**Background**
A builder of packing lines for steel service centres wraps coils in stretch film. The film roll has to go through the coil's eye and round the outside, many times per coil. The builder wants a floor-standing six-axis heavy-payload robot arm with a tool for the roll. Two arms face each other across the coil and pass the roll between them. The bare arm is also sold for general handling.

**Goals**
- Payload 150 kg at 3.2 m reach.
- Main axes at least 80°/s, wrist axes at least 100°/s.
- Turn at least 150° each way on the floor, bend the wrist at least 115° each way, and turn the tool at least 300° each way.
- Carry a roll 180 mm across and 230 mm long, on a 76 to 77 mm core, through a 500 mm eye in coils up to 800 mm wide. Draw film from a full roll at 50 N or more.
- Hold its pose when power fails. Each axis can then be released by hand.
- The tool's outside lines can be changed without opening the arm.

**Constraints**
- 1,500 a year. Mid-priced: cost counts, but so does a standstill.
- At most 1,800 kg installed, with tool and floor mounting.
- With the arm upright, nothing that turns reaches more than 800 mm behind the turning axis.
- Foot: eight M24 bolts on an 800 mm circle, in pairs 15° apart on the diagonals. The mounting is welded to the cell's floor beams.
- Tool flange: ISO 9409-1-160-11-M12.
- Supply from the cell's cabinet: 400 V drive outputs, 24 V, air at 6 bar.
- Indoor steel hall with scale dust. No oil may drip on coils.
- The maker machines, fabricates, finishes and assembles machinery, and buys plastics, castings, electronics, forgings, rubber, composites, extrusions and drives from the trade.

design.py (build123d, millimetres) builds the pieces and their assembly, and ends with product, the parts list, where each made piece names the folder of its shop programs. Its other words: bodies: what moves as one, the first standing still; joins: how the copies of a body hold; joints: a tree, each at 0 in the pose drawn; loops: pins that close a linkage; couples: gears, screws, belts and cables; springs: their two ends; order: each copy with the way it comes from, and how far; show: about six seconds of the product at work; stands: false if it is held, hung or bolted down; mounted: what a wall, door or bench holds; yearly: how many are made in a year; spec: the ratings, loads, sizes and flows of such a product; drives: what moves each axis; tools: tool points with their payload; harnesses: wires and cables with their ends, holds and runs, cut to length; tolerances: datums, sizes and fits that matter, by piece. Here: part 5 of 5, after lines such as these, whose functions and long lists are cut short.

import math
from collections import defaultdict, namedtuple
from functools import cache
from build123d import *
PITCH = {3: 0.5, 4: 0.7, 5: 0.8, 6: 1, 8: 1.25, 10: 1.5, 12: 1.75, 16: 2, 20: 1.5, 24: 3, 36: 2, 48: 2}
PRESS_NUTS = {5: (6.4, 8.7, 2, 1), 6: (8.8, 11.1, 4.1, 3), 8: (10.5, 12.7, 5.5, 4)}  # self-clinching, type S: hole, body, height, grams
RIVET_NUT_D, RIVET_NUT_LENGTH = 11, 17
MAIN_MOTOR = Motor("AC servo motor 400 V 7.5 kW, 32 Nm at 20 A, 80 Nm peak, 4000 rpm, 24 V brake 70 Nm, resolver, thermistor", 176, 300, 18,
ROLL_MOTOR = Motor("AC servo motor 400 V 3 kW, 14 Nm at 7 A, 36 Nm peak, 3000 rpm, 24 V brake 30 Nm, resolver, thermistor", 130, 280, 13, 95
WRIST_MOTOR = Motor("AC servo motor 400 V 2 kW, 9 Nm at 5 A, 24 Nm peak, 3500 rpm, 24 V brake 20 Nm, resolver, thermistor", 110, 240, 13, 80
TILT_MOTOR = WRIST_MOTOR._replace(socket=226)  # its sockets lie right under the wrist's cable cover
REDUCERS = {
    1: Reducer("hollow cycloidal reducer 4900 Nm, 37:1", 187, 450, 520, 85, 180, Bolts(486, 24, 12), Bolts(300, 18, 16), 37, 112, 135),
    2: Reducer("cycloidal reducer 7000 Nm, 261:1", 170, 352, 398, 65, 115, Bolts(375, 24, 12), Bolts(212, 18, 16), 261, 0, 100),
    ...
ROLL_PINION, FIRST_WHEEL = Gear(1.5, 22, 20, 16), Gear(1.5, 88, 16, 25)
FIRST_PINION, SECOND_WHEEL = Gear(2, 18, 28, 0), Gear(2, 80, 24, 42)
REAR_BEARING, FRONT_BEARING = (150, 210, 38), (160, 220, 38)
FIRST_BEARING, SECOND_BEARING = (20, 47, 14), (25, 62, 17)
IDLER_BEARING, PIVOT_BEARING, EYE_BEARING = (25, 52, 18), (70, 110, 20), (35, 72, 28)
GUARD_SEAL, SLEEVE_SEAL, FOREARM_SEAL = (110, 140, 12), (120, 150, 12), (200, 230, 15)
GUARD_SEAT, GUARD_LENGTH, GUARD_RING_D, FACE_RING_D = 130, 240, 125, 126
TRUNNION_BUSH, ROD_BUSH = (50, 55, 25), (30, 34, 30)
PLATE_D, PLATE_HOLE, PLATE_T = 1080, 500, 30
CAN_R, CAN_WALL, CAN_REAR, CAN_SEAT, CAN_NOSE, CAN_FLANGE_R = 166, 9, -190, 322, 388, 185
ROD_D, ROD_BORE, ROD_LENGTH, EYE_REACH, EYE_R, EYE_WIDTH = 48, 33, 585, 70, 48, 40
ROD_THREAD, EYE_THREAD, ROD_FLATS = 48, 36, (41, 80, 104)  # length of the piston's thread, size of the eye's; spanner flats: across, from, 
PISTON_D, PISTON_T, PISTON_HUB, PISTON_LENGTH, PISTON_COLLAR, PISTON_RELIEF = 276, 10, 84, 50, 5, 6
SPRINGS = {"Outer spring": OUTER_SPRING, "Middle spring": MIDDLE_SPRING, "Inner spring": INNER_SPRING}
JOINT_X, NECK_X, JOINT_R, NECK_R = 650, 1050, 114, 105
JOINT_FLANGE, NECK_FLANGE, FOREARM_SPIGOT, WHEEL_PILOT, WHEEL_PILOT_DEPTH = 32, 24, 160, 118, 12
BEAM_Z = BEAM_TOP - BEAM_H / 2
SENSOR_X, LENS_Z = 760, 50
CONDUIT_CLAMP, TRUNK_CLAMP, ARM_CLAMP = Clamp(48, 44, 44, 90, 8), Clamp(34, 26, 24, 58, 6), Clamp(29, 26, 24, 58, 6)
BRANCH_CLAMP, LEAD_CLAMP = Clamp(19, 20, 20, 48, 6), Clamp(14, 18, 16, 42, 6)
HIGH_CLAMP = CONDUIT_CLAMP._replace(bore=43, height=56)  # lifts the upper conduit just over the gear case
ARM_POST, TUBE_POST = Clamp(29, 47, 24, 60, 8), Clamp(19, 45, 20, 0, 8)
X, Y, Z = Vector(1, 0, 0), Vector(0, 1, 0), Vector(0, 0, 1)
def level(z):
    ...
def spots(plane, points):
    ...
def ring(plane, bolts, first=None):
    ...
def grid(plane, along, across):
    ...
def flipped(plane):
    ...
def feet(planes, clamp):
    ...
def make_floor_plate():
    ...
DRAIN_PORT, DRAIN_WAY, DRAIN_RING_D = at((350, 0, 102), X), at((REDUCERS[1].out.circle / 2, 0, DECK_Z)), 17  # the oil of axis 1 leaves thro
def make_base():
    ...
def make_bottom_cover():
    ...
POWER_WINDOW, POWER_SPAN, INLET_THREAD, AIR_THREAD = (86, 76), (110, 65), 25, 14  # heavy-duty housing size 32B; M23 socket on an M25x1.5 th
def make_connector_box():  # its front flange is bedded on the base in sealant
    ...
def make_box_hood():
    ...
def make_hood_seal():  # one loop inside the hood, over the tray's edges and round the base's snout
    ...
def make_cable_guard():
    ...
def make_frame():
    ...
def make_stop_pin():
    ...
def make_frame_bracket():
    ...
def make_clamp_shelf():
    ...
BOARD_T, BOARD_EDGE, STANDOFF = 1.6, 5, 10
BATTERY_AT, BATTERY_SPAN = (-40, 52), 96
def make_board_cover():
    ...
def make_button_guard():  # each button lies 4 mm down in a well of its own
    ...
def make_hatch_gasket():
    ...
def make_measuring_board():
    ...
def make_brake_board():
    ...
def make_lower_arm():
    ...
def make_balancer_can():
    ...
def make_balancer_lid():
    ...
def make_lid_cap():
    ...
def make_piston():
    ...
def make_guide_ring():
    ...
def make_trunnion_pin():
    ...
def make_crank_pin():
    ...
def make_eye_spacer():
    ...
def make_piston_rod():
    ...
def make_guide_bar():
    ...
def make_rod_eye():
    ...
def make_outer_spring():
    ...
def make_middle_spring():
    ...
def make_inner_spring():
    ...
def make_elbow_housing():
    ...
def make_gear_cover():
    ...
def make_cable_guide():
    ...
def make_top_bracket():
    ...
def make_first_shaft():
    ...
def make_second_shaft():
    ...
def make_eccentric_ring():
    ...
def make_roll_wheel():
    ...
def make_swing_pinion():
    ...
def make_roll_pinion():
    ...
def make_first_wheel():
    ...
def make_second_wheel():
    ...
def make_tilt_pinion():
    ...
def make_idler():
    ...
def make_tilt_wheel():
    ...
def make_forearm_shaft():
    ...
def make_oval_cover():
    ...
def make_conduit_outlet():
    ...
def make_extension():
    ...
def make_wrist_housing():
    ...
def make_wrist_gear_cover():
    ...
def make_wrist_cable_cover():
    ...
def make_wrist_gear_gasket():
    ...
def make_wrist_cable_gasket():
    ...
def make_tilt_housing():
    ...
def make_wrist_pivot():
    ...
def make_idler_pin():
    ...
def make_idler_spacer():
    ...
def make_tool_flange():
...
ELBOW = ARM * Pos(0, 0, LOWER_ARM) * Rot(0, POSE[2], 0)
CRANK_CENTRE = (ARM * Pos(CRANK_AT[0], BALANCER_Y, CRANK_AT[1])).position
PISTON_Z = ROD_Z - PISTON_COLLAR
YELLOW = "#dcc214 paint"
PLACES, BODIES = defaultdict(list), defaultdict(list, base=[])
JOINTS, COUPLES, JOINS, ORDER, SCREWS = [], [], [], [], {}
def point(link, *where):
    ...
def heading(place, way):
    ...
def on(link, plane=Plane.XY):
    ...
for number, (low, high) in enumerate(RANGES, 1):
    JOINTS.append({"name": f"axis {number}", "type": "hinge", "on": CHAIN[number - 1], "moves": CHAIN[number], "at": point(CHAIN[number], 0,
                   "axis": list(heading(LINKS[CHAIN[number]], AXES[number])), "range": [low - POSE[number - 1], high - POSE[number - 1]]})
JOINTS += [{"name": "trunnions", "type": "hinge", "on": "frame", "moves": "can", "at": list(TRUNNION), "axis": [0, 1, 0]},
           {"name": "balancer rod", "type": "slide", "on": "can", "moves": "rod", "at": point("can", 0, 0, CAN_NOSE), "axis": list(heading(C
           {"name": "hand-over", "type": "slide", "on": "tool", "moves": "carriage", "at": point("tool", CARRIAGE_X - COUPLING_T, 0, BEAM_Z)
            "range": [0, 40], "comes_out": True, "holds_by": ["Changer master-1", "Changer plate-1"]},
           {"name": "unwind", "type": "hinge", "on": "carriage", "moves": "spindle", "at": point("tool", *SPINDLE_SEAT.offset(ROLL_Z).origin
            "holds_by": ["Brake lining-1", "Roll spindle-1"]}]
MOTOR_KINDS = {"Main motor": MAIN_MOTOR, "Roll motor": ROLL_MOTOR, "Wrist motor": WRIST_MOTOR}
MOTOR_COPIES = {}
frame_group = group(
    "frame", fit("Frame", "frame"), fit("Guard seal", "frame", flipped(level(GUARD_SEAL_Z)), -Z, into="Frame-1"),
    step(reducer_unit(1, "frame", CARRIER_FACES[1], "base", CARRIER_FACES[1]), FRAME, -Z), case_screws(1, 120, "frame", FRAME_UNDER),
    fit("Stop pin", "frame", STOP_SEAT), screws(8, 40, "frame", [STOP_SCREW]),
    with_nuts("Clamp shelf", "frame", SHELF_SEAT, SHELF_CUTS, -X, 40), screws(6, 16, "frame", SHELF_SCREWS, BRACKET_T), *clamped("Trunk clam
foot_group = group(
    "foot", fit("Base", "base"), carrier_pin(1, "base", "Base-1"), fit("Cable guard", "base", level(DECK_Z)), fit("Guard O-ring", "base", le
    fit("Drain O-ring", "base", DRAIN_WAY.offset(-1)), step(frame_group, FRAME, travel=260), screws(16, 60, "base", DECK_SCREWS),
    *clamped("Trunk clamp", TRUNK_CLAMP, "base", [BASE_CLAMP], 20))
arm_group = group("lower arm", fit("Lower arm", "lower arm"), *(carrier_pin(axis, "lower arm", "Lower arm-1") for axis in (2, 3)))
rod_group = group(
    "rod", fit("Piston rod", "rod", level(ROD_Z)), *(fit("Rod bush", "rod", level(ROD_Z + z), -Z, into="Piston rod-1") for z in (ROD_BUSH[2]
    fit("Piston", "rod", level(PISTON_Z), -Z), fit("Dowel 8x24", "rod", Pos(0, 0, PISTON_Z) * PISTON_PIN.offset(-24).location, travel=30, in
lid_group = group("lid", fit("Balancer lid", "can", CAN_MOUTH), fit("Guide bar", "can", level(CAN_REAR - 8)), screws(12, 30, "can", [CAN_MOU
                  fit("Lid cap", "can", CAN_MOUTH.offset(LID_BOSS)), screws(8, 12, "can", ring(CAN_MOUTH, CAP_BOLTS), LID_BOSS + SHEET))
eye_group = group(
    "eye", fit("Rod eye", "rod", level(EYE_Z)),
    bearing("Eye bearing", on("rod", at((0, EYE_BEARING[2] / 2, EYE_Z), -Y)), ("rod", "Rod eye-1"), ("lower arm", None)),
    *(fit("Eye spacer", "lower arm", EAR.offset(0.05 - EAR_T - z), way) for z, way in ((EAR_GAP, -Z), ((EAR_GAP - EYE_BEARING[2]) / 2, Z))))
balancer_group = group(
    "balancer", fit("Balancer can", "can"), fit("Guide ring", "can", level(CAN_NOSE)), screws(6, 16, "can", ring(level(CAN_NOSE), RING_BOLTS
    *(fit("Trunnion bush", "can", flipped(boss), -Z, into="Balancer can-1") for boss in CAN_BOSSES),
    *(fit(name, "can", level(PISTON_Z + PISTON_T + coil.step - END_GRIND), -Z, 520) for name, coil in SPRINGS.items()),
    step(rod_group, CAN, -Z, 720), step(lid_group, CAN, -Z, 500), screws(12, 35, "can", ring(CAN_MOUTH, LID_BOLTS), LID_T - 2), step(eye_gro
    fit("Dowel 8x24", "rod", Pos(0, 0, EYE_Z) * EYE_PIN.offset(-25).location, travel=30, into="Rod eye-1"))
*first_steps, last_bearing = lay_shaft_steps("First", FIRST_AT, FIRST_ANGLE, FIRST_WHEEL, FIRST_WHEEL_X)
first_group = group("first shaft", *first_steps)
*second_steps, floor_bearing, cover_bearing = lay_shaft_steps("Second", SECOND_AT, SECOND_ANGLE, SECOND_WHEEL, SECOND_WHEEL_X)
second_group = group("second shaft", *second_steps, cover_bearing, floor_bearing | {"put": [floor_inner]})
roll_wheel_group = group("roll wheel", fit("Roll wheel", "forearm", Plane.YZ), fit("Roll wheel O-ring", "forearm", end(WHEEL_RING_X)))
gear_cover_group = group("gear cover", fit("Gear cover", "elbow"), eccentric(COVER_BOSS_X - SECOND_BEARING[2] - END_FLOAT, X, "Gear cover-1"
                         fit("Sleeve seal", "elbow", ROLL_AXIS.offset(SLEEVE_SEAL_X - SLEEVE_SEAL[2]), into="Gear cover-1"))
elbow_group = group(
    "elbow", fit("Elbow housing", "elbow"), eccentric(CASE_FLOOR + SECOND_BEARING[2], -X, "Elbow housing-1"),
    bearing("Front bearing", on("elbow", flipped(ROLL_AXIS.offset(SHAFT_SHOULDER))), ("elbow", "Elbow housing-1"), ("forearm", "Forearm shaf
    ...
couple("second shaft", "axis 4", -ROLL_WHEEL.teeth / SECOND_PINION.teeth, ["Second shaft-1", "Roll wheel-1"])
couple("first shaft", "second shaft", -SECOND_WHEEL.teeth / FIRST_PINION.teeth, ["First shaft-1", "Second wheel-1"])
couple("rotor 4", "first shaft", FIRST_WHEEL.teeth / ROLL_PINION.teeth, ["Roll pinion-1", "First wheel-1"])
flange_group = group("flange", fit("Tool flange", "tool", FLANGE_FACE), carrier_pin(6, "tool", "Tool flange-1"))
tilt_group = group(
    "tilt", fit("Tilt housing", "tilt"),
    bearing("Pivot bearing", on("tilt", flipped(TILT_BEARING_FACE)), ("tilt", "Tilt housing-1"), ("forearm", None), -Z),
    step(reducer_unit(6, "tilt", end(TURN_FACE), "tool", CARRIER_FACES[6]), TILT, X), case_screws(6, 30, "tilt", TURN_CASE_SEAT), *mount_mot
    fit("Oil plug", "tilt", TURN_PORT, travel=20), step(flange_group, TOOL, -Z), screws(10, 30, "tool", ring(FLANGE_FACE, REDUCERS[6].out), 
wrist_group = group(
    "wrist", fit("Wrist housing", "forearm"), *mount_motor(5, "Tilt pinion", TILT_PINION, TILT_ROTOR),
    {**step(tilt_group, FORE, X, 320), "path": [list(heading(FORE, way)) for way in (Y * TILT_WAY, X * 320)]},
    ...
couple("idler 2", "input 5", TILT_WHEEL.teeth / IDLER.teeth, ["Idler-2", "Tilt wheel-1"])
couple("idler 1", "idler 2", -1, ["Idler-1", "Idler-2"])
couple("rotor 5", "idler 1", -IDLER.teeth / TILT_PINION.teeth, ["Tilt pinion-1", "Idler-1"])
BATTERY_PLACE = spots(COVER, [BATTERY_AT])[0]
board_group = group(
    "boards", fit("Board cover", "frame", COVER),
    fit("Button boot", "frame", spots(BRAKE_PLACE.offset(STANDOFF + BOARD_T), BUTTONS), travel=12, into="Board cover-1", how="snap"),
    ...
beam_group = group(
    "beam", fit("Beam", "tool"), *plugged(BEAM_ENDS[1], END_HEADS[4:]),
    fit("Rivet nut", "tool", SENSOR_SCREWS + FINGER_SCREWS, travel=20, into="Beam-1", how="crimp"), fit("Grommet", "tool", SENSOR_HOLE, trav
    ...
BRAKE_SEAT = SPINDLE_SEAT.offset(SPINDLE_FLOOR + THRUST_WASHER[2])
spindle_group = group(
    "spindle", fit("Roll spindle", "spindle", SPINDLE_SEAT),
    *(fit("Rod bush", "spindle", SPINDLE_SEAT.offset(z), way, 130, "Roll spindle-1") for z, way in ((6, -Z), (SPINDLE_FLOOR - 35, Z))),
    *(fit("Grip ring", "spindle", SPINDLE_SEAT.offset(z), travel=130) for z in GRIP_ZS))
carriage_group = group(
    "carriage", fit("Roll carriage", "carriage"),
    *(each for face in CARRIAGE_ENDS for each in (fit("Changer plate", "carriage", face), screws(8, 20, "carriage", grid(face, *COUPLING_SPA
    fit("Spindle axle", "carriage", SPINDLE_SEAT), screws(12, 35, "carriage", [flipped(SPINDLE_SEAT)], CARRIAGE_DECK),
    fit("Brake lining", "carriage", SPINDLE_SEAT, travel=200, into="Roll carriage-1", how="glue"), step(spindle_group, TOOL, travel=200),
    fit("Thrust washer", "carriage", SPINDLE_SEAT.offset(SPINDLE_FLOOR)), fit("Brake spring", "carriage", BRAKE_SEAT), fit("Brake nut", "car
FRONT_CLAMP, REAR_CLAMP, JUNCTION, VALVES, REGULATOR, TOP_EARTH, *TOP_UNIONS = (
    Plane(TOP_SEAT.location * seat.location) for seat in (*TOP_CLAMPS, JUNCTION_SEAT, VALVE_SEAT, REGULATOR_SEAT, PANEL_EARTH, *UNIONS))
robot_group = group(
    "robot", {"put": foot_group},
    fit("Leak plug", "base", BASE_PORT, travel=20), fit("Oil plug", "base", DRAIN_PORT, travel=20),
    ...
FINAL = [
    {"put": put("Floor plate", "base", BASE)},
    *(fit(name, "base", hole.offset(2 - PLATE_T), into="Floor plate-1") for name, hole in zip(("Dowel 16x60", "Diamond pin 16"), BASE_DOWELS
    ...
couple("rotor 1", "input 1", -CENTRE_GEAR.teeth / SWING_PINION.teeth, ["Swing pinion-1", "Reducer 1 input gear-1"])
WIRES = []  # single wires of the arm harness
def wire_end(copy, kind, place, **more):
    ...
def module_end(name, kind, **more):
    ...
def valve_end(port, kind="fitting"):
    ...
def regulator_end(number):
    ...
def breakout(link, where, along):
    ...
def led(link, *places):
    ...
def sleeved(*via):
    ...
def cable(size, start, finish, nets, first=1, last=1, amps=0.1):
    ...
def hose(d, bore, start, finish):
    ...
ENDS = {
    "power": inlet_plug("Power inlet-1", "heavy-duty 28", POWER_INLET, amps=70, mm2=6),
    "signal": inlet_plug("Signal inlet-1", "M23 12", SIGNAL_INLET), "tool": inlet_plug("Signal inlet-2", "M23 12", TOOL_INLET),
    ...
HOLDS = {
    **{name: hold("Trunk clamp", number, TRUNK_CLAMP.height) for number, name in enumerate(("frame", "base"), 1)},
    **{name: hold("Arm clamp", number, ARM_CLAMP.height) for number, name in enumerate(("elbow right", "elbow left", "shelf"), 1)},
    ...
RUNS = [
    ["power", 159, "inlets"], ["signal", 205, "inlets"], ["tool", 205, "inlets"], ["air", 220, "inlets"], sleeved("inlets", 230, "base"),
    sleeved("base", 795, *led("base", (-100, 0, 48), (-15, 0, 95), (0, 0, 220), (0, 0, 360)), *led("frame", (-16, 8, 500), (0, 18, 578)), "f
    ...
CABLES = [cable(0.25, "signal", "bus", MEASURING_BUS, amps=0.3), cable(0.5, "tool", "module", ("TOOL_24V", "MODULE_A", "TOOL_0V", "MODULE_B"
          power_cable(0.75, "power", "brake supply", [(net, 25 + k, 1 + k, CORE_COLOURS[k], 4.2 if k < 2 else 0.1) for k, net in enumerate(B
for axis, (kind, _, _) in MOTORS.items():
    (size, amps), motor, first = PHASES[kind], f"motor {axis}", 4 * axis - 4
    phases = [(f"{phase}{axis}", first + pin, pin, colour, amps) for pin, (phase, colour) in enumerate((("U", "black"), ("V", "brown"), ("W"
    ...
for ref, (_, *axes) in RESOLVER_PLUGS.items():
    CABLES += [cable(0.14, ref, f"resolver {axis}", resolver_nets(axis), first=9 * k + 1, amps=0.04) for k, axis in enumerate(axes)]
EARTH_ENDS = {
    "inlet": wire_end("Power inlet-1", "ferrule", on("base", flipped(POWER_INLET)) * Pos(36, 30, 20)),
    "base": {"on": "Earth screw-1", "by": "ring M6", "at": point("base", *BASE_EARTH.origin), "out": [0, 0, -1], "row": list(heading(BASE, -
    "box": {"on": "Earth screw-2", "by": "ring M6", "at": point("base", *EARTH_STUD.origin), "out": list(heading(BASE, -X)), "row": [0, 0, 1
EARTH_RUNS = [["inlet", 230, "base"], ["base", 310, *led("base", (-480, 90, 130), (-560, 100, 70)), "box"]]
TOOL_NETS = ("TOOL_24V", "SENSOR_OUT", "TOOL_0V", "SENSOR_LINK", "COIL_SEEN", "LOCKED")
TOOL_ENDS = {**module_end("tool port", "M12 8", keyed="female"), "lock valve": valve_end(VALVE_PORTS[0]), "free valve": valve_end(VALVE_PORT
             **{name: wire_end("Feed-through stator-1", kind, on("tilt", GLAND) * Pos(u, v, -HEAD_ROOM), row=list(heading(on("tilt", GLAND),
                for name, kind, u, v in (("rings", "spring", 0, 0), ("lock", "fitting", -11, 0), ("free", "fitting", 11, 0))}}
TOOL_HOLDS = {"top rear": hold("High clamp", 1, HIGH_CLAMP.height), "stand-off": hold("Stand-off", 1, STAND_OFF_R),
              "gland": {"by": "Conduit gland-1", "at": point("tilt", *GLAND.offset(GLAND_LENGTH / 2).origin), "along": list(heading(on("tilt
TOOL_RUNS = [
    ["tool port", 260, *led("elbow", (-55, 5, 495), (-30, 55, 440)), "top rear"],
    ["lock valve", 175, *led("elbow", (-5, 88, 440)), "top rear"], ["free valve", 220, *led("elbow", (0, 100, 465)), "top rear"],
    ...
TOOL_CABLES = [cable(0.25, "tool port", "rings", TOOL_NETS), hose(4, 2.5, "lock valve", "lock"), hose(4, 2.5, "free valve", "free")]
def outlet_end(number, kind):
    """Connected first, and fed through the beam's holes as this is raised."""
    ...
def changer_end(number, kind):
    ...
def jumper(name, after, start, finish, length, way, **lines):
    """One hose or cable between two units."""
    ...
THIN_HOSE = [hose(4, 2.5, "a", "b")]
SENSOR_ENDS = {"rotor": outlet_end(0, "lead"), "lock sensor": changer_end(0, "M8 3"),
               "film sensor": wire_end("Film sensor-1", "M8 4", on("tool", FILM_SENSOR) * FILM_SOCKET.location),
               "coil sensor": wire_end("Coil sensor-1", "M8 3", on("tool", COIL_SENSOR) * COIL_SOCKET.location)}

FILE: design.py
SENSOR_RUNS = [sleeved("rotor", 490, *led("tool", (100, 0, BEAM_Z - 4), (160, 0, BEAM_Z - 20)), "beam"), ["beam", 505, "lock sensor"],
               ["beam", 255, *led("tool", SENSOR_HOLE.origin + (-2, 3, 0), SENSOR_HOLE.origin + (40, 2, 50)), "film sensor"], ["beam", 165, *led("tool", SENSOR_HOLE.origin + (2, -3, 0)), "coil sensor"]]
SENSOR_CABLES = [cable(0.25, "rotor", "film sensor", TOOL_NETS[:4]), cable(0.25, "rotor", "coil sensor", ("TOOL_24V", "COIL_SEEN", "TOOL_0V"), first=5),
                 cable(0.25, "rotor", "lock sensor", ("TOOL_24V", "LOCKED", "TOOL_0V"), first=8)]
HARNESSES = [
    {"name": "Arm", "after": "Hatch gasket-1", "ends": ENDS, "holds": HOLDS, "runs": RUNS, "cables": CABLES, "wires": WIRES},
    {"name": "Earth", "after": "Earth screw-2", "ends": EARTH_ENDS, "runs": EARTH_RUNS,
     "wires": [["PE", "inlet.1", "base.1", "6 mm2 green-yellow"], ["PE", "base.1", "box.1", "4 mm2 green-yellow"]]},
    {"name": "Tool", "after": "Conduit gland-1", "ends": TOOL_ENDS, "holds": TOOL_HOLDS, "runs": TOOL_RUNS, "cables": TOOL_CABLES},
    jumper("Valve air", "Air regulator-1", regulator_end(1), valve_end(VALVE_FEED), 210, led("elbow", (125, 110, 505)), cables=[hose(6, 4, "a", "b")]),
    jumper("Valve lead", "Air regulator-1", *module_end("valve port", "M12 8", keyed="coding B").values(), valve_end(VALVE_SOCKET, "M12 8"), 215, led("elbow", (-30, 50, 520)),
           cables=[cable(0.25, "a", "b", (*(f"SOLENOID{k}" for k in range(1, 7)), "TOOL_0V"))]),
    *(jumper(f"Gripper air {k}", "Air regulator-1", valve_end(port), wire_end(f"Air union-{k}", "fitting", on("elbow", flipped(union).offset(20))), length, led("elbow", top), cables=THIN_HOSE)
      for k, (port, union, length, top) in enumerate(zip(VALVE_PORTS[2:], TOP_UNIONS, (275, 325, 185, 225), ((45, 25, 490), (40, 70, 525), (70, 55, 470), (70, 90, 500))), 1)),
    jumper("Valve earth", "Air regulator-1", wire_end("Valve terminal-1", "ferrule", on("elbow", VALVES) * Pos(VALVE_SOCKET[0], 14, VALVES_H)),
           {"on": "Earth screw-3", "by": "ring M6", "at": point("elbow", *TOP_EARTH.origin), "out": list(heading(ELBOW, (Y + Z).normalized())), "row": list(heading(ELBOW, X))},
           395, led("elbow", (10, 135, 490), (80, 100, 520), (155, 45, 480)), wires=[["PE", "a.1", "b.1", "4 mm2 green-yellow"]]),
    {"name": "Sensors", "after": "Backing plate-1", "ends": SENSOR_ENDS, "holds": {"beam": breakout("tool", (SENSOR_X - 220, 0, BEAM_Z), X)}, "runs": SENSOR_RUNS, "cables": SENSOR_CABLES},
    *(jumper(name, "Backing plate-1", outlet_end(k, "fitting"), changer_end(k, "fitting"), 1030, led("tool", (96, y, BEAM_Z - 4), (160, y, BEAM_Z - 22), (600, 1.5 * y, BEAM_Z - 22)), cables=THIN_HOSE)
      for k, (name, y) in enumerate((("Lock air", -24), ("Free air", 24)), 1)),
    {"name": "Battery", "after": "Brake board-1", "runs": [["pack", 60, "board"]],
     "ends": {"pack": wire_end("Battery-1", "lead", on("frame", flipped(BATTERY_PLACE)) * Pos(30, 0, 22)), "board": {"board": "Measuring board-1", "ref": "J5"}},
     "wires": [["BATTERY", "pack.1", "board.1", "AWG24 red", 0.05], ["GND", "pack.2", "board.2", "AWG24 black", 0.05]]}]


def copies(name, piece):
    return [place * piece for place in PLACES[name]]


if __name__ == "__main__":
    assembly = Compound(children=[
        *copies("Frame", make_frame()),  # Frame
        *copies("Guard seal", make_lip_seal(*GUARD_SEAL)),  # Guard seal
        *copies("Reducer 1 case", make_reducer_case(1)),  # Reducer 1 case
        *copies("Reducer 1 carrier", make_carrier(1)),  # Reducer 1 carrier
        *copies("Reducer 1 main bearing", make_main_bearing(1)),  # Reducer 1 main bearing
        *copies("Reducer 1 seal", make_output_seal(1)),  # Reducer 1 seal
        *copies("Reducer 1 O-ring", make_o_ring(REDUCERS[1].body)),  # Reducer 1 O-ring
        *copies("Reducer 1 crankshaft", make_crankshaft(1)),  # Reducer 1 crankshaft
        *copies("Reducer 1 disc", make_cycloid_disc(1)),  # Reducer 1 disc
        *copies("Reducer 1 input gear", make_input_gear(1)),  # Reducer 1 input gear
        *copies("Stop pin", make_stop_pin()),  # Stop pin
        *copies("Trunk clamp", make_clamp(TRUNK_CLAMP)),  # Trunk clamp
        *copies("Base", make_base()),  # Base
        *copies("Cable guard", make_cable_guard()),  # Cable guard
        *copies("Guard O-ring", make_o_ring(GUARD_RING_D)),  # Guard O-ring
        *copies("Drain O-ring", make_o_ring(DRAIN_RING_D)),  # Drain O-ring
        *copies("Bottom cover", make_bottom_cover()),  # Bottom cover
        *copies("Piston rod", make_piston_rod()),  # Piston rod
        *copies("Rod bush", make_bush(*ROD_BUSH)),  # Rod bush
        *copies("Piston", make_piston()),  # Piston
        *copies("Balancer lid", make_balancer_lid()),  # Balancer lid
        *copies("Lid cap", make_lid_cap()),  # Lid cap
        *copies("Guide bar", make_guide_bar()),  # Guide bar
        *copies("Rod eye", make_rod_eye()),  # Rod eye

        *copies("Eye bearing outer ring", make_ball_ring(*EYE_BEARING, inner=False)),  # Eye bearing outer ring
        *copies("Eye bearing inner ring", make_ball_ring(*EYE_BEARING, inner=True)),  # Eye bearing inner ring
        *copies("Eye spacer", make_eye_spacer()),  # Eye spacer
        *copies("Balancer can", make_balancer_can()),  # Balancer can
        *copies("Guide ring", make_guide_ring()),  # Guide ring
        *copies("Trunnion bush", make_bush(*TRUNNION_BUSH)),  # Trunnion bush
        *copies("Outer spring", make_outer_spring()),  # Outer spring
        *copies("Middle spring", make_middle_spring()),  # Middle spring
        *copies("Inner spring", make_inner_spring()),  # Inner spring
        *copies("First shaft", make_first_shaft()),  # First shaft
        *copies("First key", make_key(FIRST_WHEEL.bore)),  # First key
        *copies("First wheel", make_first_wheel()),  # First wheel
        *copies("First bearing outer ring", make_ball_ring(*FIRST_BEARING, inner=False)),  # First bearing outer ring
        *copies("First bearing inner ring", make_ball_ring(*FIRST_BEARING, inner=True)),  # First bearing inner ring
        *copies("Second shaft", make_second_shaft()),  # Second shaft
        *copies("Second key", make_key(SECOND_WHEEL.bore)),  # Second key
        *copies("Second wheel", make_second_wheel()),  # Second wheel
        *copies("Second bearing outer ring", make_roller_ring(*SECOND_BEARING, inner=False)),  # Second bearing outer ring
        *copies("Second bearing inner ring", make_roller_ring(*SECOND_BEARING, inner=True)),  # Second bearing inner ring
        *copies("Forearm shaft", make_forearm_shaft()),  # Forearm shaft
        *copies("Tube post", make_post(TUBE_POST)),  # Tube post
        *copies("Elbow housing", make_elbow_housing()),  # Elbow housing
        *copies("Front bearing outer ring", make_taper_cup(*FRONT_BEARING)),  # Front bearing outer ring
        *copies("Front bearing inner ring", make_taper_cone(*FRONT_BEARING)),  # Front bearing inner ring
        *copies("Forearm seal", make_lip_seal(*FOREARM_SEAL)),  # Forearm seal
        *copies("Rear bearing outer ring", make_taper_cup(*REAR_BEARING)),  # Rear bearing outer ring
        *copies("Rear bearing inner ring", make_taper_cone(*REAR_BEARING)),  # Rear bearing inner ring
        *copies("Preload shim", make_preload_shim()),  # Preload shim
        *copies("Roll wheel", make_roll_wheel()),  # Roll wheel
        *copies("Roll wheel O-ring", make_o_ring(WHEEL_PILOT)),  # Roll wheel O-ring
        *copies("Eccentric ring", make_eccentric_ring()),  # Eccentric ring
        *copies("Dowel 8x24", make_dowel(8, 24)),  # Dowel 8x24
        *copies("Gear cover", make_gear_cover()),  # Gear cover
        *copies("First wave washer", make_wave_washer(FIRST_BEARING)),  # First wave washer
        *copies("Second wave washer", make_wave_washer(SECOND_BEARING)),  # Second wave washer
        *copies("Sleeve seal", make_lip_seal(*SLEEVE_SEAL)),  # Sleeve seal
        *copies("Cable guide", make_cable_guide()),  # Cable guide
        *copies("Oil plug", make_oil_plug()),  # Oil plug
        *copies("Leak plug", make_leak_plug()),  # Leak plug
        *copies("Reducer 3 case", make_reducer_case(3)),  # Reducer 3 case
        *copies("Reducer 3 carrier", make_carrier(3)),  # Reducer 3 carrier
        *copies("Reducer 3 main bearing", make_main_bearing(3)),  # Reducer 3 main bearing
        *copies("Reducer 3 seal", make_output_seal(3)),  # Reducer 3 seal
        *copies("Reducer 3 O-ring", make_o_ring(REDUCERS[3].body)),  # Reducer 3 O-ring
        *copies("Reducer 3 crankshaft", make_crankshaft(3)),  # Reducer 3 crankshaft
        *copies("Reducer 3 disc", make_cycloid_disc(3)),  # Reducer 3 disc
        *copies("Reducer 3 input gear", make_input_gear(3)),  # Reducer 3 input gear
        *copies("Branch clamp", make_clamp(BRANCH_CLAMP)),  # Branch clamp
        *copies("Arm clamp", make_clamp(ARM_CLAMP)),  # Arm clamp
        *copies("Main motor case", make_motor_case(MAIN_MOTOR)),  # Main motor case
        *copies("Main motor cap", make_motor_cap(MAIN_MOTOR)),  # Main motor cap
        *copies("Main motor stator", make_stator(MAIN_MOTOR)),  # Main motor stator
        *copies("Main motor brake", make_brake(MAIN_MOTOR)),  # Main motor brake
        *copies("Main motor resolver", make_resolver(MAIN_MOTOR)),  # Main motor resolver
        *copies("Main motor rotor", make_rotor(MAIN_MOTOR)),  # Main motor rotor
        *copies("Main motor bearing", make_motor_bearing(MAIN_MOTOR)),  # Main motor bearing
        *copies("Main motor O-ring", make_o_ring(MAIN_MOTOR.spigot)),  # Main motor O-ring
        *copies("Roll motor case", make_motor_case(ROLL_MOTOR)),  # Roll motor case
        *copies("Roll motor cap", make_motor_cap(ROLL_MOTOR)),  # Roll motor cap
        *copies("Roll motor stator", make_stator(ROLL_MOTOR)),  # Roll motor stator
        *copies("Roll motor brake", make_brake(ROLL_MOTOR)),  # Roll motor brake
        *copies("Roll motor resolver", make_resolver(ROLL_MOTOR)),  # Roll motor resolver
        *copies("Roll motor rotor", make_rotor(ROLL_MOTOR)),  # Roll motor rotor
        *copies("Roll motor bearing", make_motor_bearing(ROLL_MOTOR)),  # Roll motor bearing
        *copies("Roll motor O-ring", make_o_ring(ROLL_MOTOR.spigot)),  # Roll motor O-ring
        *copies("Roll pinion", make_roll_pinion()),  # Roll pinion
        *copies("Tilt housing", make_tilt_housing()),  # Tilt housing
        *copies("Pivot bearing outer ring", make_ball_ring(*PIVOT_BEARING, inner=False)),  # Pivot bearing outer ring
        *copies("Pivot bearing inner ring", make_ball_ring(*PIVOT_BEARING, inner=True)),  # Pivot bearing inner ring
        *copies("Reducer 6 case", make_reducer_case(6)),  # Reducer 6 case
        *copies("Reducer 6 carrier", make_carrier(6)),  # Reducer 6 carrier
        *copies("Reducer 6 main bearing", make_main_bearing(6)),  # Reducer 6 main bearing
        *copies("Reducer 6 seal", make_output_seal(6)),  # Reducer 6 seal
        *copies("Reducer 6 O-ring", make_o_ring(REDUCERS[6].body)),  # Reducer 6 O-ring
        *copies("Reducer 6 crankshaft", make_crankshaft(6)),  # Reducer 6 crankshaft
        *copies("Reducer 6 disc", make_cycloid_disc(6)),  # Reducer 6 disc
        *copies("Reducer 6 input gear", make_input_gear(6)),  # Reducer 6 input gear
        *copies("Wrist motor case", make_motor_case(WRIST_MOTOR)),  # Wrist motor case
        *copies("Wrist motor cap", make_low_cap(WRIST_MOTOR)),  # Wrist motor cap
        *copies("Tilt motor case", make_motor_case(TILT_MOTOR)),  # Tilt motor case
        *copies("Tilt motor cap", make_motor_cap(TILT_MOTOR)),  # Tilt motor cap
        *copies("Wrist motor stator", make_stator(WRIST_MOTOR)),  # Wrist motor stator
        *copies("Wrist motor brake", make_brake(WRIST_MOTOR)),  # Wrist motor brake
        *copies("Wrist motor resolver", make_resolver(WRIST_MOTOR)),  # Wrist motor resolver
        *copies("Wrist motor rotor", make_rotor(WRIST_MOTOR)),  # Wrist motor rotor
        *copies("Wrist motor bearing", make_motor_bearing(WRIST_MOTOR)),  # Wrist motor bearing
        *copies("Wrist motor O-ring", make_o_ring(WRIST_MOTOR.spigot)),  # Wrist motor O-ring
        *copies("Tool flange", make_tool_flange()),  # Tool flange
        *copies("Wrist housing", make_wrist_housing()),  # Wrist housing
        *copies("Tilt pinion", make_tilt_pinion()),  # Tilt pinion
        *copies("Wrist pivot", make_wrist_pivot()),  # Wrist pivot
        *copies("Diamond pin 12", make_diamond_pin(12, 24, 12)),  # Diamond pin 12
        *copies("Reducer 5 case", make_reducer_case(5)),  # Reducer 5 case
        *copies("Reducer 5 carrier", make_carrier(5)),  # Reducer 5 carrier
        *copies("Reducer 5 main bearing", make_main_bearing(5)),  # Reducer 5 main bearing
        *copies("Reducer 5 seal", make_output_seal(5)),  # Reducer 5 seal
        *copies("Reducer 5 O-ring", make_o_ring(REDUCERS[5].body)),  # Reducer 5 O-ring
        *copies("Reducer 5 face O-ring", make_o_ring(FACE_RING_D)),  # Reducer 5 face O-ring
        *copies("Reducer 5 crankshaft", make_crankshaft(5)),  # Reducer 5 crankshaft
        *copies("Reducer 5 disc", make_cycloid_disc(5)),  # Reducer 5 disc
        *copies("Reducer 5 input gear", make_input_gear(5)),  # Reducer 5 input gear
        *copies("Tilt wheel", make_tilt_wheel()),  # Tilt wheel
        *copies("Idler", make_idler()),  # Idler
        *copies("Idler bearing outer ring", make_ball_ring(*IDLER_BEARING, inner=False)),  # Idler bearing outer ring
        *copies("Idler bearing inner ring", make_ball_ring(*IDLER_BEARING, inner=True)),  # Idler bearing inner ring
        *copies("Idler pin", make_idler_pin()),  # Idler pin
        *copies("Idler circlip", make_circlip()),  # Idler circlip
        *copies("Idler spacer", make_idler_spacer()),  # Idler spacer
        *copies("Wrist gear gasket", make_wrist_gear_gasket()),  # Wrist gear gasket
        *copies("Wrist gear cover", make_wrist_gear_cover()),  # Wrist gear cover
        *copies("Lead clamp", make_clamp(LEAD_CLAMP)),  # Lead clamp
        *copies("Board cover", make_board_cover()),  # Board cover
        *copies("Button boot", make_button_boot()),  # Button boot
        *copies("Button guard", make_button_guard()),  # Button guard
        *copies("Cable entry", make_cable_entry()),  # Cable entry
        *copies("Motor plug", make_motor_plug()),  # Motor plug
        *copies("Standoff", make_hexagon(3, 5.5, STANDOFF)),  # Standoff
        *copies("Battery", make_battery()),  # Battery
        *copies("Measuring board", make_measuring_board()),  # Measuring board
        *copies("Brake board", make_brake_board()),  # Brake board
        *copies("Beam", make_beam()),  # Beam
        *copies("Beam end", make_beam_end()),  # Beam end
        *copies("Backing plate", make_backing_plate()),  # Backing plate
        *copies("Conduit gland", make_conduit_gland()),  # Conduit gland
        *copies("Roll carriage", make_roll_carriage()),  # Roll carriage
        *copies("Roll spindle", make_roll_spindle()),  # Roll spindle
        *copies("Spindle axle", make_spindle_axle()),  # Spindle axle
        *copies("Grip ring", make_grip_ring()),  # Grip ring
        *copies("Brake lining", make_washer(*LINING)),  # Brake lining
        *copies("Thrust washer", make_washer(*THRUST_WASHER)),  # Thrust washer
        *copies("Brake spring", make_brake_spring()),  # Brake spring
        *copies("Brake nut", make_brake_nut()),  # Brake nut
        *copies("Changer master", make_changer_master()),  # Changer master
        *copies("Changer plate", make_changer_plate()),  # Changer plate
        *copies("Rivet nut", make_rivet_nut()),  # Rivet nut
        *copies("Film finger", make_film_finger()),  # Film finger
        *copies("Film sensor", make_film_sensor()),  # Film sensor
        *copies("Coil sensor", make_coil_sensor()),  # Coil sensor
        *copies("Sensor bracket", make_sensor_bracket()),  # Sensor bracket
        *copies("Grommet", make_grommet()),  # Grommet
        *copies("Beam cap", make_beam_cap()),  # Beam cap
        *copies("Torque stay", make_torque_stay()),  # Torque stay
        *copies("Feed-through stator", make_feed_through_stator()),  # Feed-through stator
        *copies("Feed-through rotor", make_feed_through_rotor()),  # Feed-through rotor
        *copies("High clamp", make_clamp(HIGH_CLAMP)),  # High clamp
        *copies("Valve terminal", make_valve_terminal()),  # Valve terminal
        *copies("Air regulator", make_air_regulator()),  # Air regulator
        *copies("Air union", make_air_inlet()),  # Air union
        *copies("Diamond pin 8", make_diamond_pin(8, 24, 12)),  # Diamond pin 8
        *copies("Diamond pin 16", make_diamond_pin(16, 60, PLATE_T - 2)),  # Diamond pin 16
        *copies("Floor plate", make_floor_plate()),  # Floor plate
        *copies("Dowel 16x60", make_dowel(16, 60)),  # Dowel 16x60
        *copies("Anchor washer", make_anchor_washer()),  # Anchor washer
        *copies("Anchor bolt", make_anchor_bolt()),  # Anchor bolt
        *copies("Connector box", make_connector_box()),  # Connector box
        *copies("Press nut M5", make_press_nut(5)),  # Press nut M5
        *copies("Press nut M6", make_press_nut(6)),  # Press nut M6
        *copies("Power inlet", make_power_inlet()),  # Power inlet
        *copies("Signal inlet", make_inlet(INLET_THREAD)),  # Signal inlet
        *copies("Signal inlet nut", make_hexagon(INLET_THREAD, 30, 6)),  # Signal inlet nut
        *copies("Air inlet", make_air_inlet()),  # Air inlet
        *copies("Air inlet nut", make_hexagon(AIR_THREAD, 19, 4)),  # Air inlet nut
        *copies("Earth screw", make_screw(6, 12)),  # Earth screw
        *copies("Frame bracket", make_frame_bracket()),  # Frame bracket
        *copies("Clamp shelf", make_clamp_shelf()),  # Clamp shelf
        *copies("Press nut M8", make_press_nut(8)),  # Press nut M8
        *copies("Conduit clamp", make_clamp(CONDUIT_CLAMP)),  # Conduit clamp
        *copies("Swing pinion", make_swing_pinion()),  # Swing pinion
        *copies("Reducer 2 case", make_reducer_case(2)),  # Reducer 2 case
        *copies("Reducer 2 carrier", make_carrier(2)),  # Reducer 2 carrier
        *copies("Reducer 2 main bearing", make_main_bearing(2)),  # Reducer 2 main bearing
        *copies("Reducer 2 seal", make_output_seal(2)),  # Reducer 2 seal
        *copies("Reducer 2 O-ring", make_o_ring(REDUCERS[2].body)),  # Reducer 2 O-ring
        *copies("Reducer 2 crankshaft", make_crankshaft(2)),  # Reducer 2 crankshaft
        *copies("Reducer 2 disc", make_cycloid_disc(2)),  # Reducer 2 disc
        *copies("Reducer 2 input gear", make_input_gear(2)),  # Reducer 2 input gear
        *copies("Damper", make_damper()),  # Damper
        *copies("Lower arm", make_lower_arm()),  # Lower arm
        *copies("Arm post", make_post(ARM_POST)),  # Arm post
        *copies("Trunnion pin", make_trunnion_pin()),  # Trunnion pin
        *copies("Crank pin", make_crank_pin()),  # Crank pin
        *copies("Extension", make_extension()),  # Extension
        *copies("Top bracket", make_top_bracket()),  # Top bracket
        *copies("Junction box", make_junction_box()),  # Junction box
        *copies("Conduit outlet", make_conduit_outlet()),  # Conduit outlet
        *copies("Stand-off", make_stand_off()),  # Stand-off
        *copies("Guide loop", make_guide_loop()),  # Guide loop
        *copies("Guide loop band", make_band(NECK_R)),  # Guide loop band
        *copies("Tool adapter", make_tool_adapter()),  # Tool adapter
        *copies("Hatch gasket", make_hatch_gasket()),  # Hatch gasket
        *copies("Wrist cable gasket", make_wrist_cable_gasket()),  # Wrist cable gasket
        *copies("Wrist cable cover", make_wrist_cable_cover()),  # Wrist cable cover
        *copies("Oval cover", make_oval_cover()),  # Oval cover
        *copies("Box hood", make_box_hood()),  # Box hood
        *copies("Hood seal", make_hood_seal()),  # Hood seal
        *copies("Film roll", make_film_roll()),  # Film roll
        *copies("Screw M3x6", make_screw(3, 6)),  # Screw M3x6
        *copies("Screw M3x8", make_screw(3, 8)),  # Screw M3x8
        *copies("Screw M4x12", make_screw(4, 12)),  # Screw M4x12
        *copies("Screw M5x12", make_screw(5, 12)),  # Screw M5x12
        *copies("Screw M5x16", make_screw(5, 16)),  # Screw M5x16
        *copies("Screw M5x20", make_screw(5, 20)),  # Screw M5x20
        *copies("Screw M6x12", make_screw(6, 12)),  # Screw M6x12
        *copies("Screw M6x16", make_screw(6, 16)),  # Screw M6x16
        *copies("Screw M6x20", make_screw(6, 20)),  # Screw M6x20
        *copies("Screw M6x25", make_screw(6, 25)),  # Screw M6x25
        *copies("Screw M8x12", make_screw(8, 12)),  # Screw M8x12
        *copies("Screw M8x16", make_screw(8, 16)),  # Screw M8x16
        *copies("Screw M8x20", make_screw(8, 20)),  # Screw M8x20
        *copies("Screw M8x25", make_screw(8, 25)),  # Screw M8x25
        *copies("Screw M8x30", make_screw(8, 30)),  # Screw M8x30
        *copies("Screw M8x40", make_screw(8, 40)),  # Screw M8x40
        *copies("Screw M8x45", make_screw(8, 45)),  # Screw M8x45
        *copies("Screw M8x50", make_screw(8, 50)),  # Screw M8x50
        *copies("Screw M10x30", make_screw(10, 30)),  # Screw M10x30
        *copies("Screw M10x40", make_screw(10, 40)),  # Screw M10x40
        *copies("Screw M10x50", make_screw(10, 50)),  # Screw M10x50
        *copies("Screw M12x20", make_screw(12, 20)),  # Screw M12x20
        *copies("Screw M12x30", make_screw(12, 30)),  # Screw M12x30
        *copies("Screw M12x35", make_screw(12, 35)),  # Screw M12x35
        *copies("Screw M12x45", make_screw(12, 45)),  # Screw M12x45
        *copies("Screw M12x50", make_screw(12, 50)),  # Screw M12x50
        *copies("Screw M12x65", make_screw(12, 65)),  # Screw M12x65
        *copies("Screw M12x70", make_screw(12, 70)),  # Screw M12x70
        *copies("Screw M12x75", make_screw(12, 75)),  # Screw M12x75
        *copies("Screw M12x120", make_screw(12, 120)),  # Screw M12x120
        *copies("Screw M16x60", make_screw(16, 60)),  # Screw M16x60
    ])

IRON, CAST_ALUMINIUM, GEAR_STEEL = "ductile iron", "aluminium A356", "case-hardening steel 16MnCr5"
STEEL, SHEET_STEEL, PIN_STEEL, ALUMINIUM, NBR = "mild steel S235", "steel DC01", "alloy steel 42CrMo4", "aluminium 6061-T6", "rubber NBR"
MADE = [
    (IRON, YELLOW, "Base", "Frame", "Lower arm", "Balancer can", "Balancer lid", "Elbow housing", "Forearm shaft", "Extension", "Wrist housing", "Tilt housing"),
    (CAST_ALUMINIUM, YELLOW, "Gear cover", "Wrist gear cover", "Wrist cable cover"),
    (GEAR_STEEL, "steel", "Swing pinion", "Roll pinion", "First wheel", "First shaft", "Second wheel", "Second shaft", "Roll wheel", "Tilt pinion", "Idler", "Tilt wheel"),
    (PIN_STEEL, YELLOW, "Stop pin", "Trunnion pin", "Crank pin", "Rod eye"), (PIN_STEEL, "blackened steel", "Tool flange"),
    ("steel C45", "blackened steel", "Piston", "Eye spacer", "Cable guard"), ("steel C45", "steel", "Idler pin", "Wrist pivot", "Spindle axle", "Eccentric ring"),
    ("steel C45", "chrome", "Piston rod"), ("hardened shaft steel", "steel", "Guide bar"),
    ("spring steel", "blackened steel", *SPRINGS), ("phosphor bronze", "bronze", "Guide ring"),
    (STEEL, "light grey paint", "Floor plate"), (STEEL, YELLOW, "Frame bracket", "Clamp shelf"), (STEEL, "dark grey paint", "Top bracket"), (STEEL, "zinc steel", "Backing plate"),
    (SHEET_STEEL, "grey paint", "Connector box", "Box hood"), (SHEET_STEEL, "black paint", "Bottom cover"), (SHEET_STEEL, YELLOW, "Board cover", "Lid cap"),
    ("acetal (POM)", "white plastic", "Cable guide"), ("ABS", "black plastic", "Oval cover", "Conduit outlet"),
    ("foam", "black rubber", "Hatch gasket"), (NBR, "black rubber", "Wrist gear gasket", "Wrist cable gasket"), ("FR4", "green", "Measuring board", "Brake board"),
    (ALUMINIUM, "aluminium", "Tool adapter", "Beam end"), (ALUMINIUM, "black anodised aluminium", "Roll spindle"), ("aluminium 5052-H32", "black paint", "Button guard"),
    (ALUMINIUM, YELLOW, "Roll carriage"), ("aluminium 6063-T6", "aluminium", "Beam"),
    ("aluminium 5052-H32", "aluminium", "Film finger"), ("steel C45", "steel", "Idler spacer"),
    (STEEL, "black paint", "Sensor bracket", "Torque stay"), ("aluminium 5052-H32", "black paint", "Beam cap")]
PIECES = {name: {"folder": name.lower().replace(" ", "_"), "material": material, "finish": finish} for material, finish, *names in MADE for name in names}


def threads(planes, d, length, male=False, pitch=None):
    return [{"male": male, "d": d, "pitch": pitch or PITCH[d], "from": list(plane.origin), "to": list(plane.offset(-length).origin)} for plane in planes]


def bought(title, finish, grams, material="steel C45", **more):
    return {"bought": title, "finish": finish, "material": material, "grams": round(grams), **more}


PIECES["Piston rod"]["threads"] = threads([flipped(Plane.XY)], ROD_D, ROD_THREAD, True) + threads([level(ROD_LENGTH - 7)], EYE_THREAD, 39)
PIECES["Piston"]["threads"] = threads([level(PISTON_LENGTH)], ROD_D, PISTON_LENGTH - PISTON_COLLAR - PISTON_RELIEF)
PIECES["Rod eye"]["threads"] = threads([level(-EYE_REACH)], EYE_THREAD, 40, True)
PIECES["Spindle axle"]["threads"] = threads([level(SPINDLE_TOP - 8)], 16, AXLE_THREAD, True)
for kind, motor in MOTOR_KINDS.items():
    for part, share, finish, material in (("case", 0.2, YELLOW, ALUMINIUM), ("cap", 0.05, YELLOW, ALUMINIUM), ("stator", 0.37, "copper", "copper"), ("rotor", 0.23, "steel", "steel C45"),
                                          ("brake", 0.13, "blackened steel", "steel C45"), ("resolver", 0.008, "steel", "steel C45"),
                                          ("bearing", 0.006, "steel", "bearing steel 100Cr6"), ("O-ring", 0.0002, "black rubber", "rubber FKM")):
        PIECES[f"{kind} {part}"] = bought(motor.title, finish, 1000 * motor.kg * share, material)
PIECES |= {f"Tilt motor {part}": PIECES[f"Wrist motor {part}"] for part in ("case", "cap")}
PIECES["Main motor cap"]["threads"] = threads(plug_screws(motor_sockets(MAIN_MOTOR)[0]), 5, 12)
for number, unit in REDUCERS.items():
    sun = 0.06 if unit.bore else 0.005
    for part, share, finish in (("case", 0.305, YELLOW), ("carrier", 0.36 - sun, "steel"), ("disc", 0.084, "steel"), ("crankshaft", 0.028, "steel"), ("input gear", sun, "steel"),
                                ("main bearing", 0.04, "steel"), ("seal", 0.003, "black rubber"), ("O-ring", 0.0002, "black rubber")):
        PIECES[f"Reducer {number} {part}"] = bought(unit.title, finish, 1000 * unit.kg * share, "rubber FKM" if "rubber" in finish else "bearing steel 100Cr6")
    if number != 5:
        PIECES[f"Reducer {number} carrier"]["threads"] = threads(ring(Plane.XY, unit.out), unit.out.size, -depth(number, 0.23))
for name, title, grams in (("Rear", "taper roller bearing 32930, 150 x 210 x 38", 3900), ("Front", "taper roller bearing 32932, 160 x 220 x 38", 4100),
                           ("First", "ball bearing 6204, 20 x 47 x 14", 106), ("Second", "cylindrical roller bearing NJ 305, 25 x 62 x 17", 250),
                           ("Idler", "double-row ball bearing 4205, 25 x 52 x 18", 170), ("Pivot", "sealed ball bearing 6014, 70 x 110 x 20", 600),
                           ("Eye", "sealed spherical roller bearing BS2-2207, 35 x 72 x 28", 520)):
    inner = 0.25 if "NJ" in title else 0.65
    for part, share in (("inner", inner), ("outer", 1 - inner)):
        PIECES[f"{name} bearing {part} ring"] = bought(title, "steel", grams * share, "bearing steel 100Cr6")
for name, sizes in (("Guard", GUARD_SEAL), ("Sleeve", SLEEVE_SEAL), ("Forearm", FOREARM_SEAL)):
    PIECES[f"{name} seal"] = bought("rotary shaft seal {} x {} x {}, type AS with dust lip, FKM".format(*sizes), "black rubber", sizes[0], "rubber FKM")
for size, (_, _, height, grams) in PRESS_NUTS.items():
    PIECES[f"Press nut M{size}"] = bought(f"knurled self-clinching nut, type S, thread {size}", "zinc steel", grams, threads=threads([level(height)], size, height + 2))
CHANGER = "pneumatic tool changer, 6 bar, 150 Nm, with fail-safe ball lock and 24 V lock sensor"
FEED_THROUGH = "rotary feed-through, 100 bore: pancake slip ring with 6 rings 24 V 2 A, spring terminals and leads, and 2 air passages 8 bar"
# Socket screws are class 12.9, anchor bolts 8.8. All but the earthing screws get medium thread-locker, which also seals those that open into a closed room.
PIECES |= SCREWS | {
    "Screw M3x8": bought("socket screw M3x8 with a captive sealing ring under its head", "blackened steel", 1, threads=threads([Plane.XY], 3, 8, True)),
    "Rivet nut": bought("blind rivet nut, flush head, thread 8, for an 11 mm hole", "zinc steel", 6, threads=threads([level(-8)], 8, RIVET_NUT_LENGTH - 8)),
    "Power inlet": bought("modular heavy-duty bulkhead connector size 32B, 12 poles 690 V 70 A and 16 poles 500 V 16 A, with leading earth contacts", "grey paint", 620, ALUMINIUM),
    "Motor plug": bought("flanged motor plug, 4 poles 690 V 70 A and 2 for the brake, coded, with EMC gland", YELLOW, 110, ALUMINIUM),
    "Earth screw": bought("earthing screw M6x12 with a captive toothed washer, fitted dry", "zinc steel", 6, threads=threads([Plane.XY], 6, 12, True)),
    "Air inlet": bought("push-in bulkhead union for 6 mm hose", "nickel", 35, "brass C360", threads=threads([Plane.XY], AIR_THREAD, 20, True, 1)),
    "Air inlet nut": bought(f"lock nut M{AIR_THREAD}x1", "nickel", 5, "brass C360", threads=threads([level(4)], AIR_THREAD, 4, pitch=1)),
    "Hood seal": bought("self-adhesive closed-cell EPDM foam tape 26 x 5", "black rubber", 35, "foam"),
    "Cable entry": bought("split cable entry plate IP65, with its gasket and a grommet for 14 cables", "black plastic", 50, "PA6"),
    "Drain O-ring": bought("O-ring 13 x 2.5, FKM", "black rubber", 1, "rubber FKM"), "Grip ring": bought("hollow O-ring 60 x 10, wall 2, NBR 60 Shore", "black rubber", 14, NBR),
    "Roll wheel O-ring": bought("O-ring 114 x 2.5, FKM", "black rubber", 3, "rubber FKM"),
    "Idler circlip": bought("circlip for bores DIN 472 52 x 2", "blackened steel", 8, "spring steel", flexible=True),
    "First wave washer": bought("bearing preload wave washer for a 47 mm bore, 3 high when free", "blackened steel", 2, "spring steel"),
    "Second wave washer": bought("bearing preload wave washer for a 62 mm bore, 3 high when free", "blackened steel", 3, "spring steel"),
    "Changer master": bought(CHANGER, "black paint", 650, ALUMINIUM),
    "Changer plate": bought(CHANGER, "black paint", 380, ALUMINIUM),
    "Brake lining": bought("friction lining ring 96 x 126 x 3", "dark grey plastic", 28, "phenolic laminate"),
    "Thrust washer": bought("oiled bronze thrust washer 18 x 48 x 3", "bronze", 35, "sintered bronze"),
    "Brake spring": bought(f"compression spring {BRAKE_SPRING.wire} x {BRAKE_SPRING.outside}, free length {BRAKE_SPRING.free}, 38 N/mm, ground ends", "steel", 52, "spring steel"),
    "Brake nut": bought("flanged lock nut with nylon insert, thread 16", "zinc steel", 45, threads=threads([level(18)], 16, 18)),
    "Signal inlet": bought("M23 panel connector, 12 poles, 160 V 7 A", "nickel", 120, "brass C360", threads=threads([Plane.XY], INLET_THREAD, 20, True, 1.5)),
    "Signal inlet nut": bought(f"lock nut M{INLET_THREAD}x1.5", "nickel", 17, "brass C360", threads=threads([level(6)], INLET_THREAD, 6, pitch=1.5)),
    "Preload shim": bought("shim rings DIN 988 150 x 180, stacked to about 2 mm", "steel", 122),
    "Guard O-ring": bought("O-ring 121 x 2.5, FKM", "black rubber", 3, "rubber FKM"), "Reducer 5 face O-ring": bought(REDUCERS[5].title, "black rubber", 3, "rubber FKM"),
    "Anchor bolt": {"bought": "ISO4017 M24x70"}, "Anchor washer": {"bought": "ISO7089 M24"},
    "Dowel 8x24": {"bought": "ISO2338 8x24"}, "Dowel 16x60": {"bought": "ISO2338 16x60"},
    "First key": bought("parallel key DIN 6885 A 8 x 7 x 14", "steel", 6), "Second key": bought("parallel key DIN 6885 A 12 x 8 x 25", "steel", 17),
    "Oil plug": bought("magnetic screw plug M20x1.5 with bonded seal, hexagon socket 10", YELLOW, 42, threads=threads([Plane.XY], 20, 12, True)),
    "Leak plug": bought("plastic screw plug M20x1.5 with seal, hexagon socket 10", "black plastic", 15, "PA6", threads=threads([Plane.XY], 20, 12, True)),
    "Trunnion bush": bought("wrapped composite bush 50 x 55 x 25", "bronze", 75), "Rod bush": bought("wrapped composite bush 30 x 34 x 30", "bronze", 45),
    "Damper": bought("polyurethane stop buffer 44 x 44 x 24 on a steel plate", YELLOW, 110, "TPU"),
    "Conduit clamp": bought("split conduit holder NW 36 with swivel ring", "black plastic", 130, "PA6"), "Trunk clamp": bought("split cable clamp 34", "black plastic", 35, "PA6"),
    "Arm clamp": bought("split cable clamp 29", YELLOW, 35, "PA6"),
    "Branch clamp": bought("split cable clamp 19", "black plastic", 22, "PA6"), "Lead clamp": bought("split cable clamp 14", "black plastic", 14, "PA6"),
    "Arm post": bought("stand-off cable clamp 29", "zinc steel", 160, ALUMINIUM, threads=threads(feet([flipped(Plane.XY)], ARM_POST), 8, 16)),
    "Tube post": bought("stand-off cable clamp 19", "zinc steel", 60, ALUMINIUM, threads=threads([flipped(Plane.XY)], 8, 16)),
    "Stand-off": bought("split saddle holder for conduit of 32 bore, with swivel ring", "black plastic", 130, "PA6"), "Guide loop": bought("saddle guide for conduit, sliding", "black plastic", 160, "PA6"),
    "Guide loop band": bought("band clamp 16 wide, 200 to 220", "black paint", 68, "stainless steel 304", flexible=True),
    "Conduit gland": bought("swivel gland M50x1.5 for conduit of 32 bore", "black plastic", 60, "PA6", threads=threads([Plane.XY], GLAND_THREAD, 14, True, 1.5)),
    "Feed-through stator": bought(FEED_THROUGH, "black paint", 1150, ALUMINIUM, threads=threads([HEAD_MOUTH], GLAND_THREAD, 16, pitch=1.5) + threads(spots(STAY_SEAT, STAY_HOLES[:2]), 6, 14)),
    "Feed-through rotor": bought(FEED_THROUGH, "aluminium", 480, ALUMINIUM),

    "High clamp": bought("split holder for conduit of 32 bore, with swivel ring and high foot", "black plastic", 150, "PA6"),
    "Junction box": bought("I/O module IP67, 24 V 3 W, M12", "light grey paint", 520, ALUMINIUM),
    "Valve terminal": bought("valve terminal IP67 with three bistable 5/2 air valves, 24 V 3 W, M12, push-in fittings and silencer", "dark grey paint", 460, ALUMINIUM),
    "Air regulator": bought("air pressure regulator 1 to 8 bar with gauge and push-in fittings", "black paint", 190, ALUMINIUM),
    "Air union": bought("self-closing push-in bulkhead union for 4 mm hose", "nickel", 35, "brass C360", threads=threads([Plane.XY], AIR_THREAD, 20, True, 1)),
    "Film sensor": bought("laser distance sensor 24 V 2 W, M8", "black plastic", 130, "ABS", threads=threads(grid(flipped(Plane.XY), SENSOR_SPAN, 0), 4, 10)),
    "Coil sensor": bought("diffuse photoelectric sensor 24 V 1 W, M8", "black plastic", 80, "ABS"), "Grommet": bought("open grommet 16 for a 24 mm hole in a 4 mm wall", "black rubber", 4, NBR),
    **{f"Diamond pin {d}": bought(f"hardened and ground diamond locating pin {d} x {length}", "steel", grams) for d, length, grams in ((8, 24, 8), (12, 24, 18), (16, 60, 80))},
    "Battery": bought("lithium battery pack 7.2 V 2.6 Ah, in a hard case with brass inserts, with fuse, diode and leads", "black plastic", 90, "ABS", threads=threads(grid(flipped(Plane.XY), BATTERY_SPAN, 0), 3, 8)),
    "Standoff": bought("hexagon standoff M3x10, tapped through", "brass", 2, "brass C360", threads=threads([level(STANDOFF)], 3, STANDOFF)),
    "Button boot": bought("push button sealing cap 10", "black rubber", 1, "silicone"),
    "Film roll": bought("roll of stretch film on a 76 mm core", "#d8621c plastic", 4400, "LDPE", prop=True)}

# Rated and peak N m, degrees a second. Stretched out under full payload, axis 2 bears 13 kN m, of which the balancer takes 7.0.
# The most that it leaves to the drive is 6.2 kN m, at 60 degrees: 30 N m at the motor.
DRIVES = {1: (4700, 11000, 100), 2: (6600, 16000, 90), 3: (5000, 12000, 90), 4: (1150, 2800, 170), 5: (1150, 2800, 120), 6: (600, 1500, 190)}
product = {
    "name": "Six-axis heavy payload robot arm, 150 kg at 3.2 m, with film beam",
    "yearly": 1500,
    "pieces": PIECES,
    "bodies": BODIES,
    "joins": JOINS,
    "joints": JOINTS,
    "couples": sorted(COUPLES, key=lambda each: not each["drive"].startswith("axis")),
    "loops": [{"between": ["rod", "lower arm"], "at": list(CRANK_CENTRE), "axis": [0, 1, 0]}],
    "springs": [*({"copy": f"{name}-1", "from": ["rod", point("rod", 0, 0, PISTON_Z + PISTON_T + coil.step)], "to": ["can", point("can", 0, 0, CAN_SEAT + coil.step)]} for name, coil in SPRINGS.items()),
                {"copy": "Brake spring-1", "from": ["carriage", point("tool", *BRAKE_SEAT.origin)], "to": ["carriage", point("tool", *BRAKE_SEAT.offset(BRAKE_SPRING_FITTED).origin)]}],
    "drives": [{"joint": f"axis {number}", "by": [MOTOR_COPIES[number]["stator"], MOTOR_COPIES[number]["rotor"]], "rated": rated, "peak": peak, "speed": speed, "brake": True}
               for number, (rated, peak, speed) in DRIVES.items()],
    "tools": [{"on": "Tool flange-1", "at": point("tool", 0, 0, 0), "payload_kg": 150}],
    "harnesses": HARNESSES,
    "order": ORDER + FINAL,
    "tolerances": {"together": [["Piston", "Piston rod"], ["Rod eye", "Piston rod"]]},
    "show": [{"move": {"axis 1": -22, "axis 2": 6, "axis 3": -10, "axis 5": 4, "axis 6": -22, "unwind": 360}, "seconds": 1.2},
             {"move": {"axis 1": -10, "axis 2": -70, "axis 3": 48, "axis 5": 22, "axis 6": -10, "unwind": 900}, "seconds": 1.8},
             {"move": {"axis 1": 14, "axis 2": -25, "axis 3": -8, "axis 4": 40, "axis 5": -15, "axis 6": 35, "unwind": 1440}, "seconds": 1.6},
             {"move": {"axis 1": 0, "axis 2": 0, "axis 3": 0, "axis 4": 0, "axis 5": 0, "axis 6": 0, "unwind": 1800}, "seconds": 1.6}],
    "stands": False,
    "mounted": ["Floor plate-1"],  # welded to the floor beams of the cell, which are left out
    # 1280 kg for the robot, and an estimate of 170 kg for the floor plate and 30 kg for the tool and its conduit
    "spec": {"grams": 1480000, "volts": 400, "mates": [["Tool flange-1", "PCD 160"], ["Base-1", "PCD 800"]]},
}
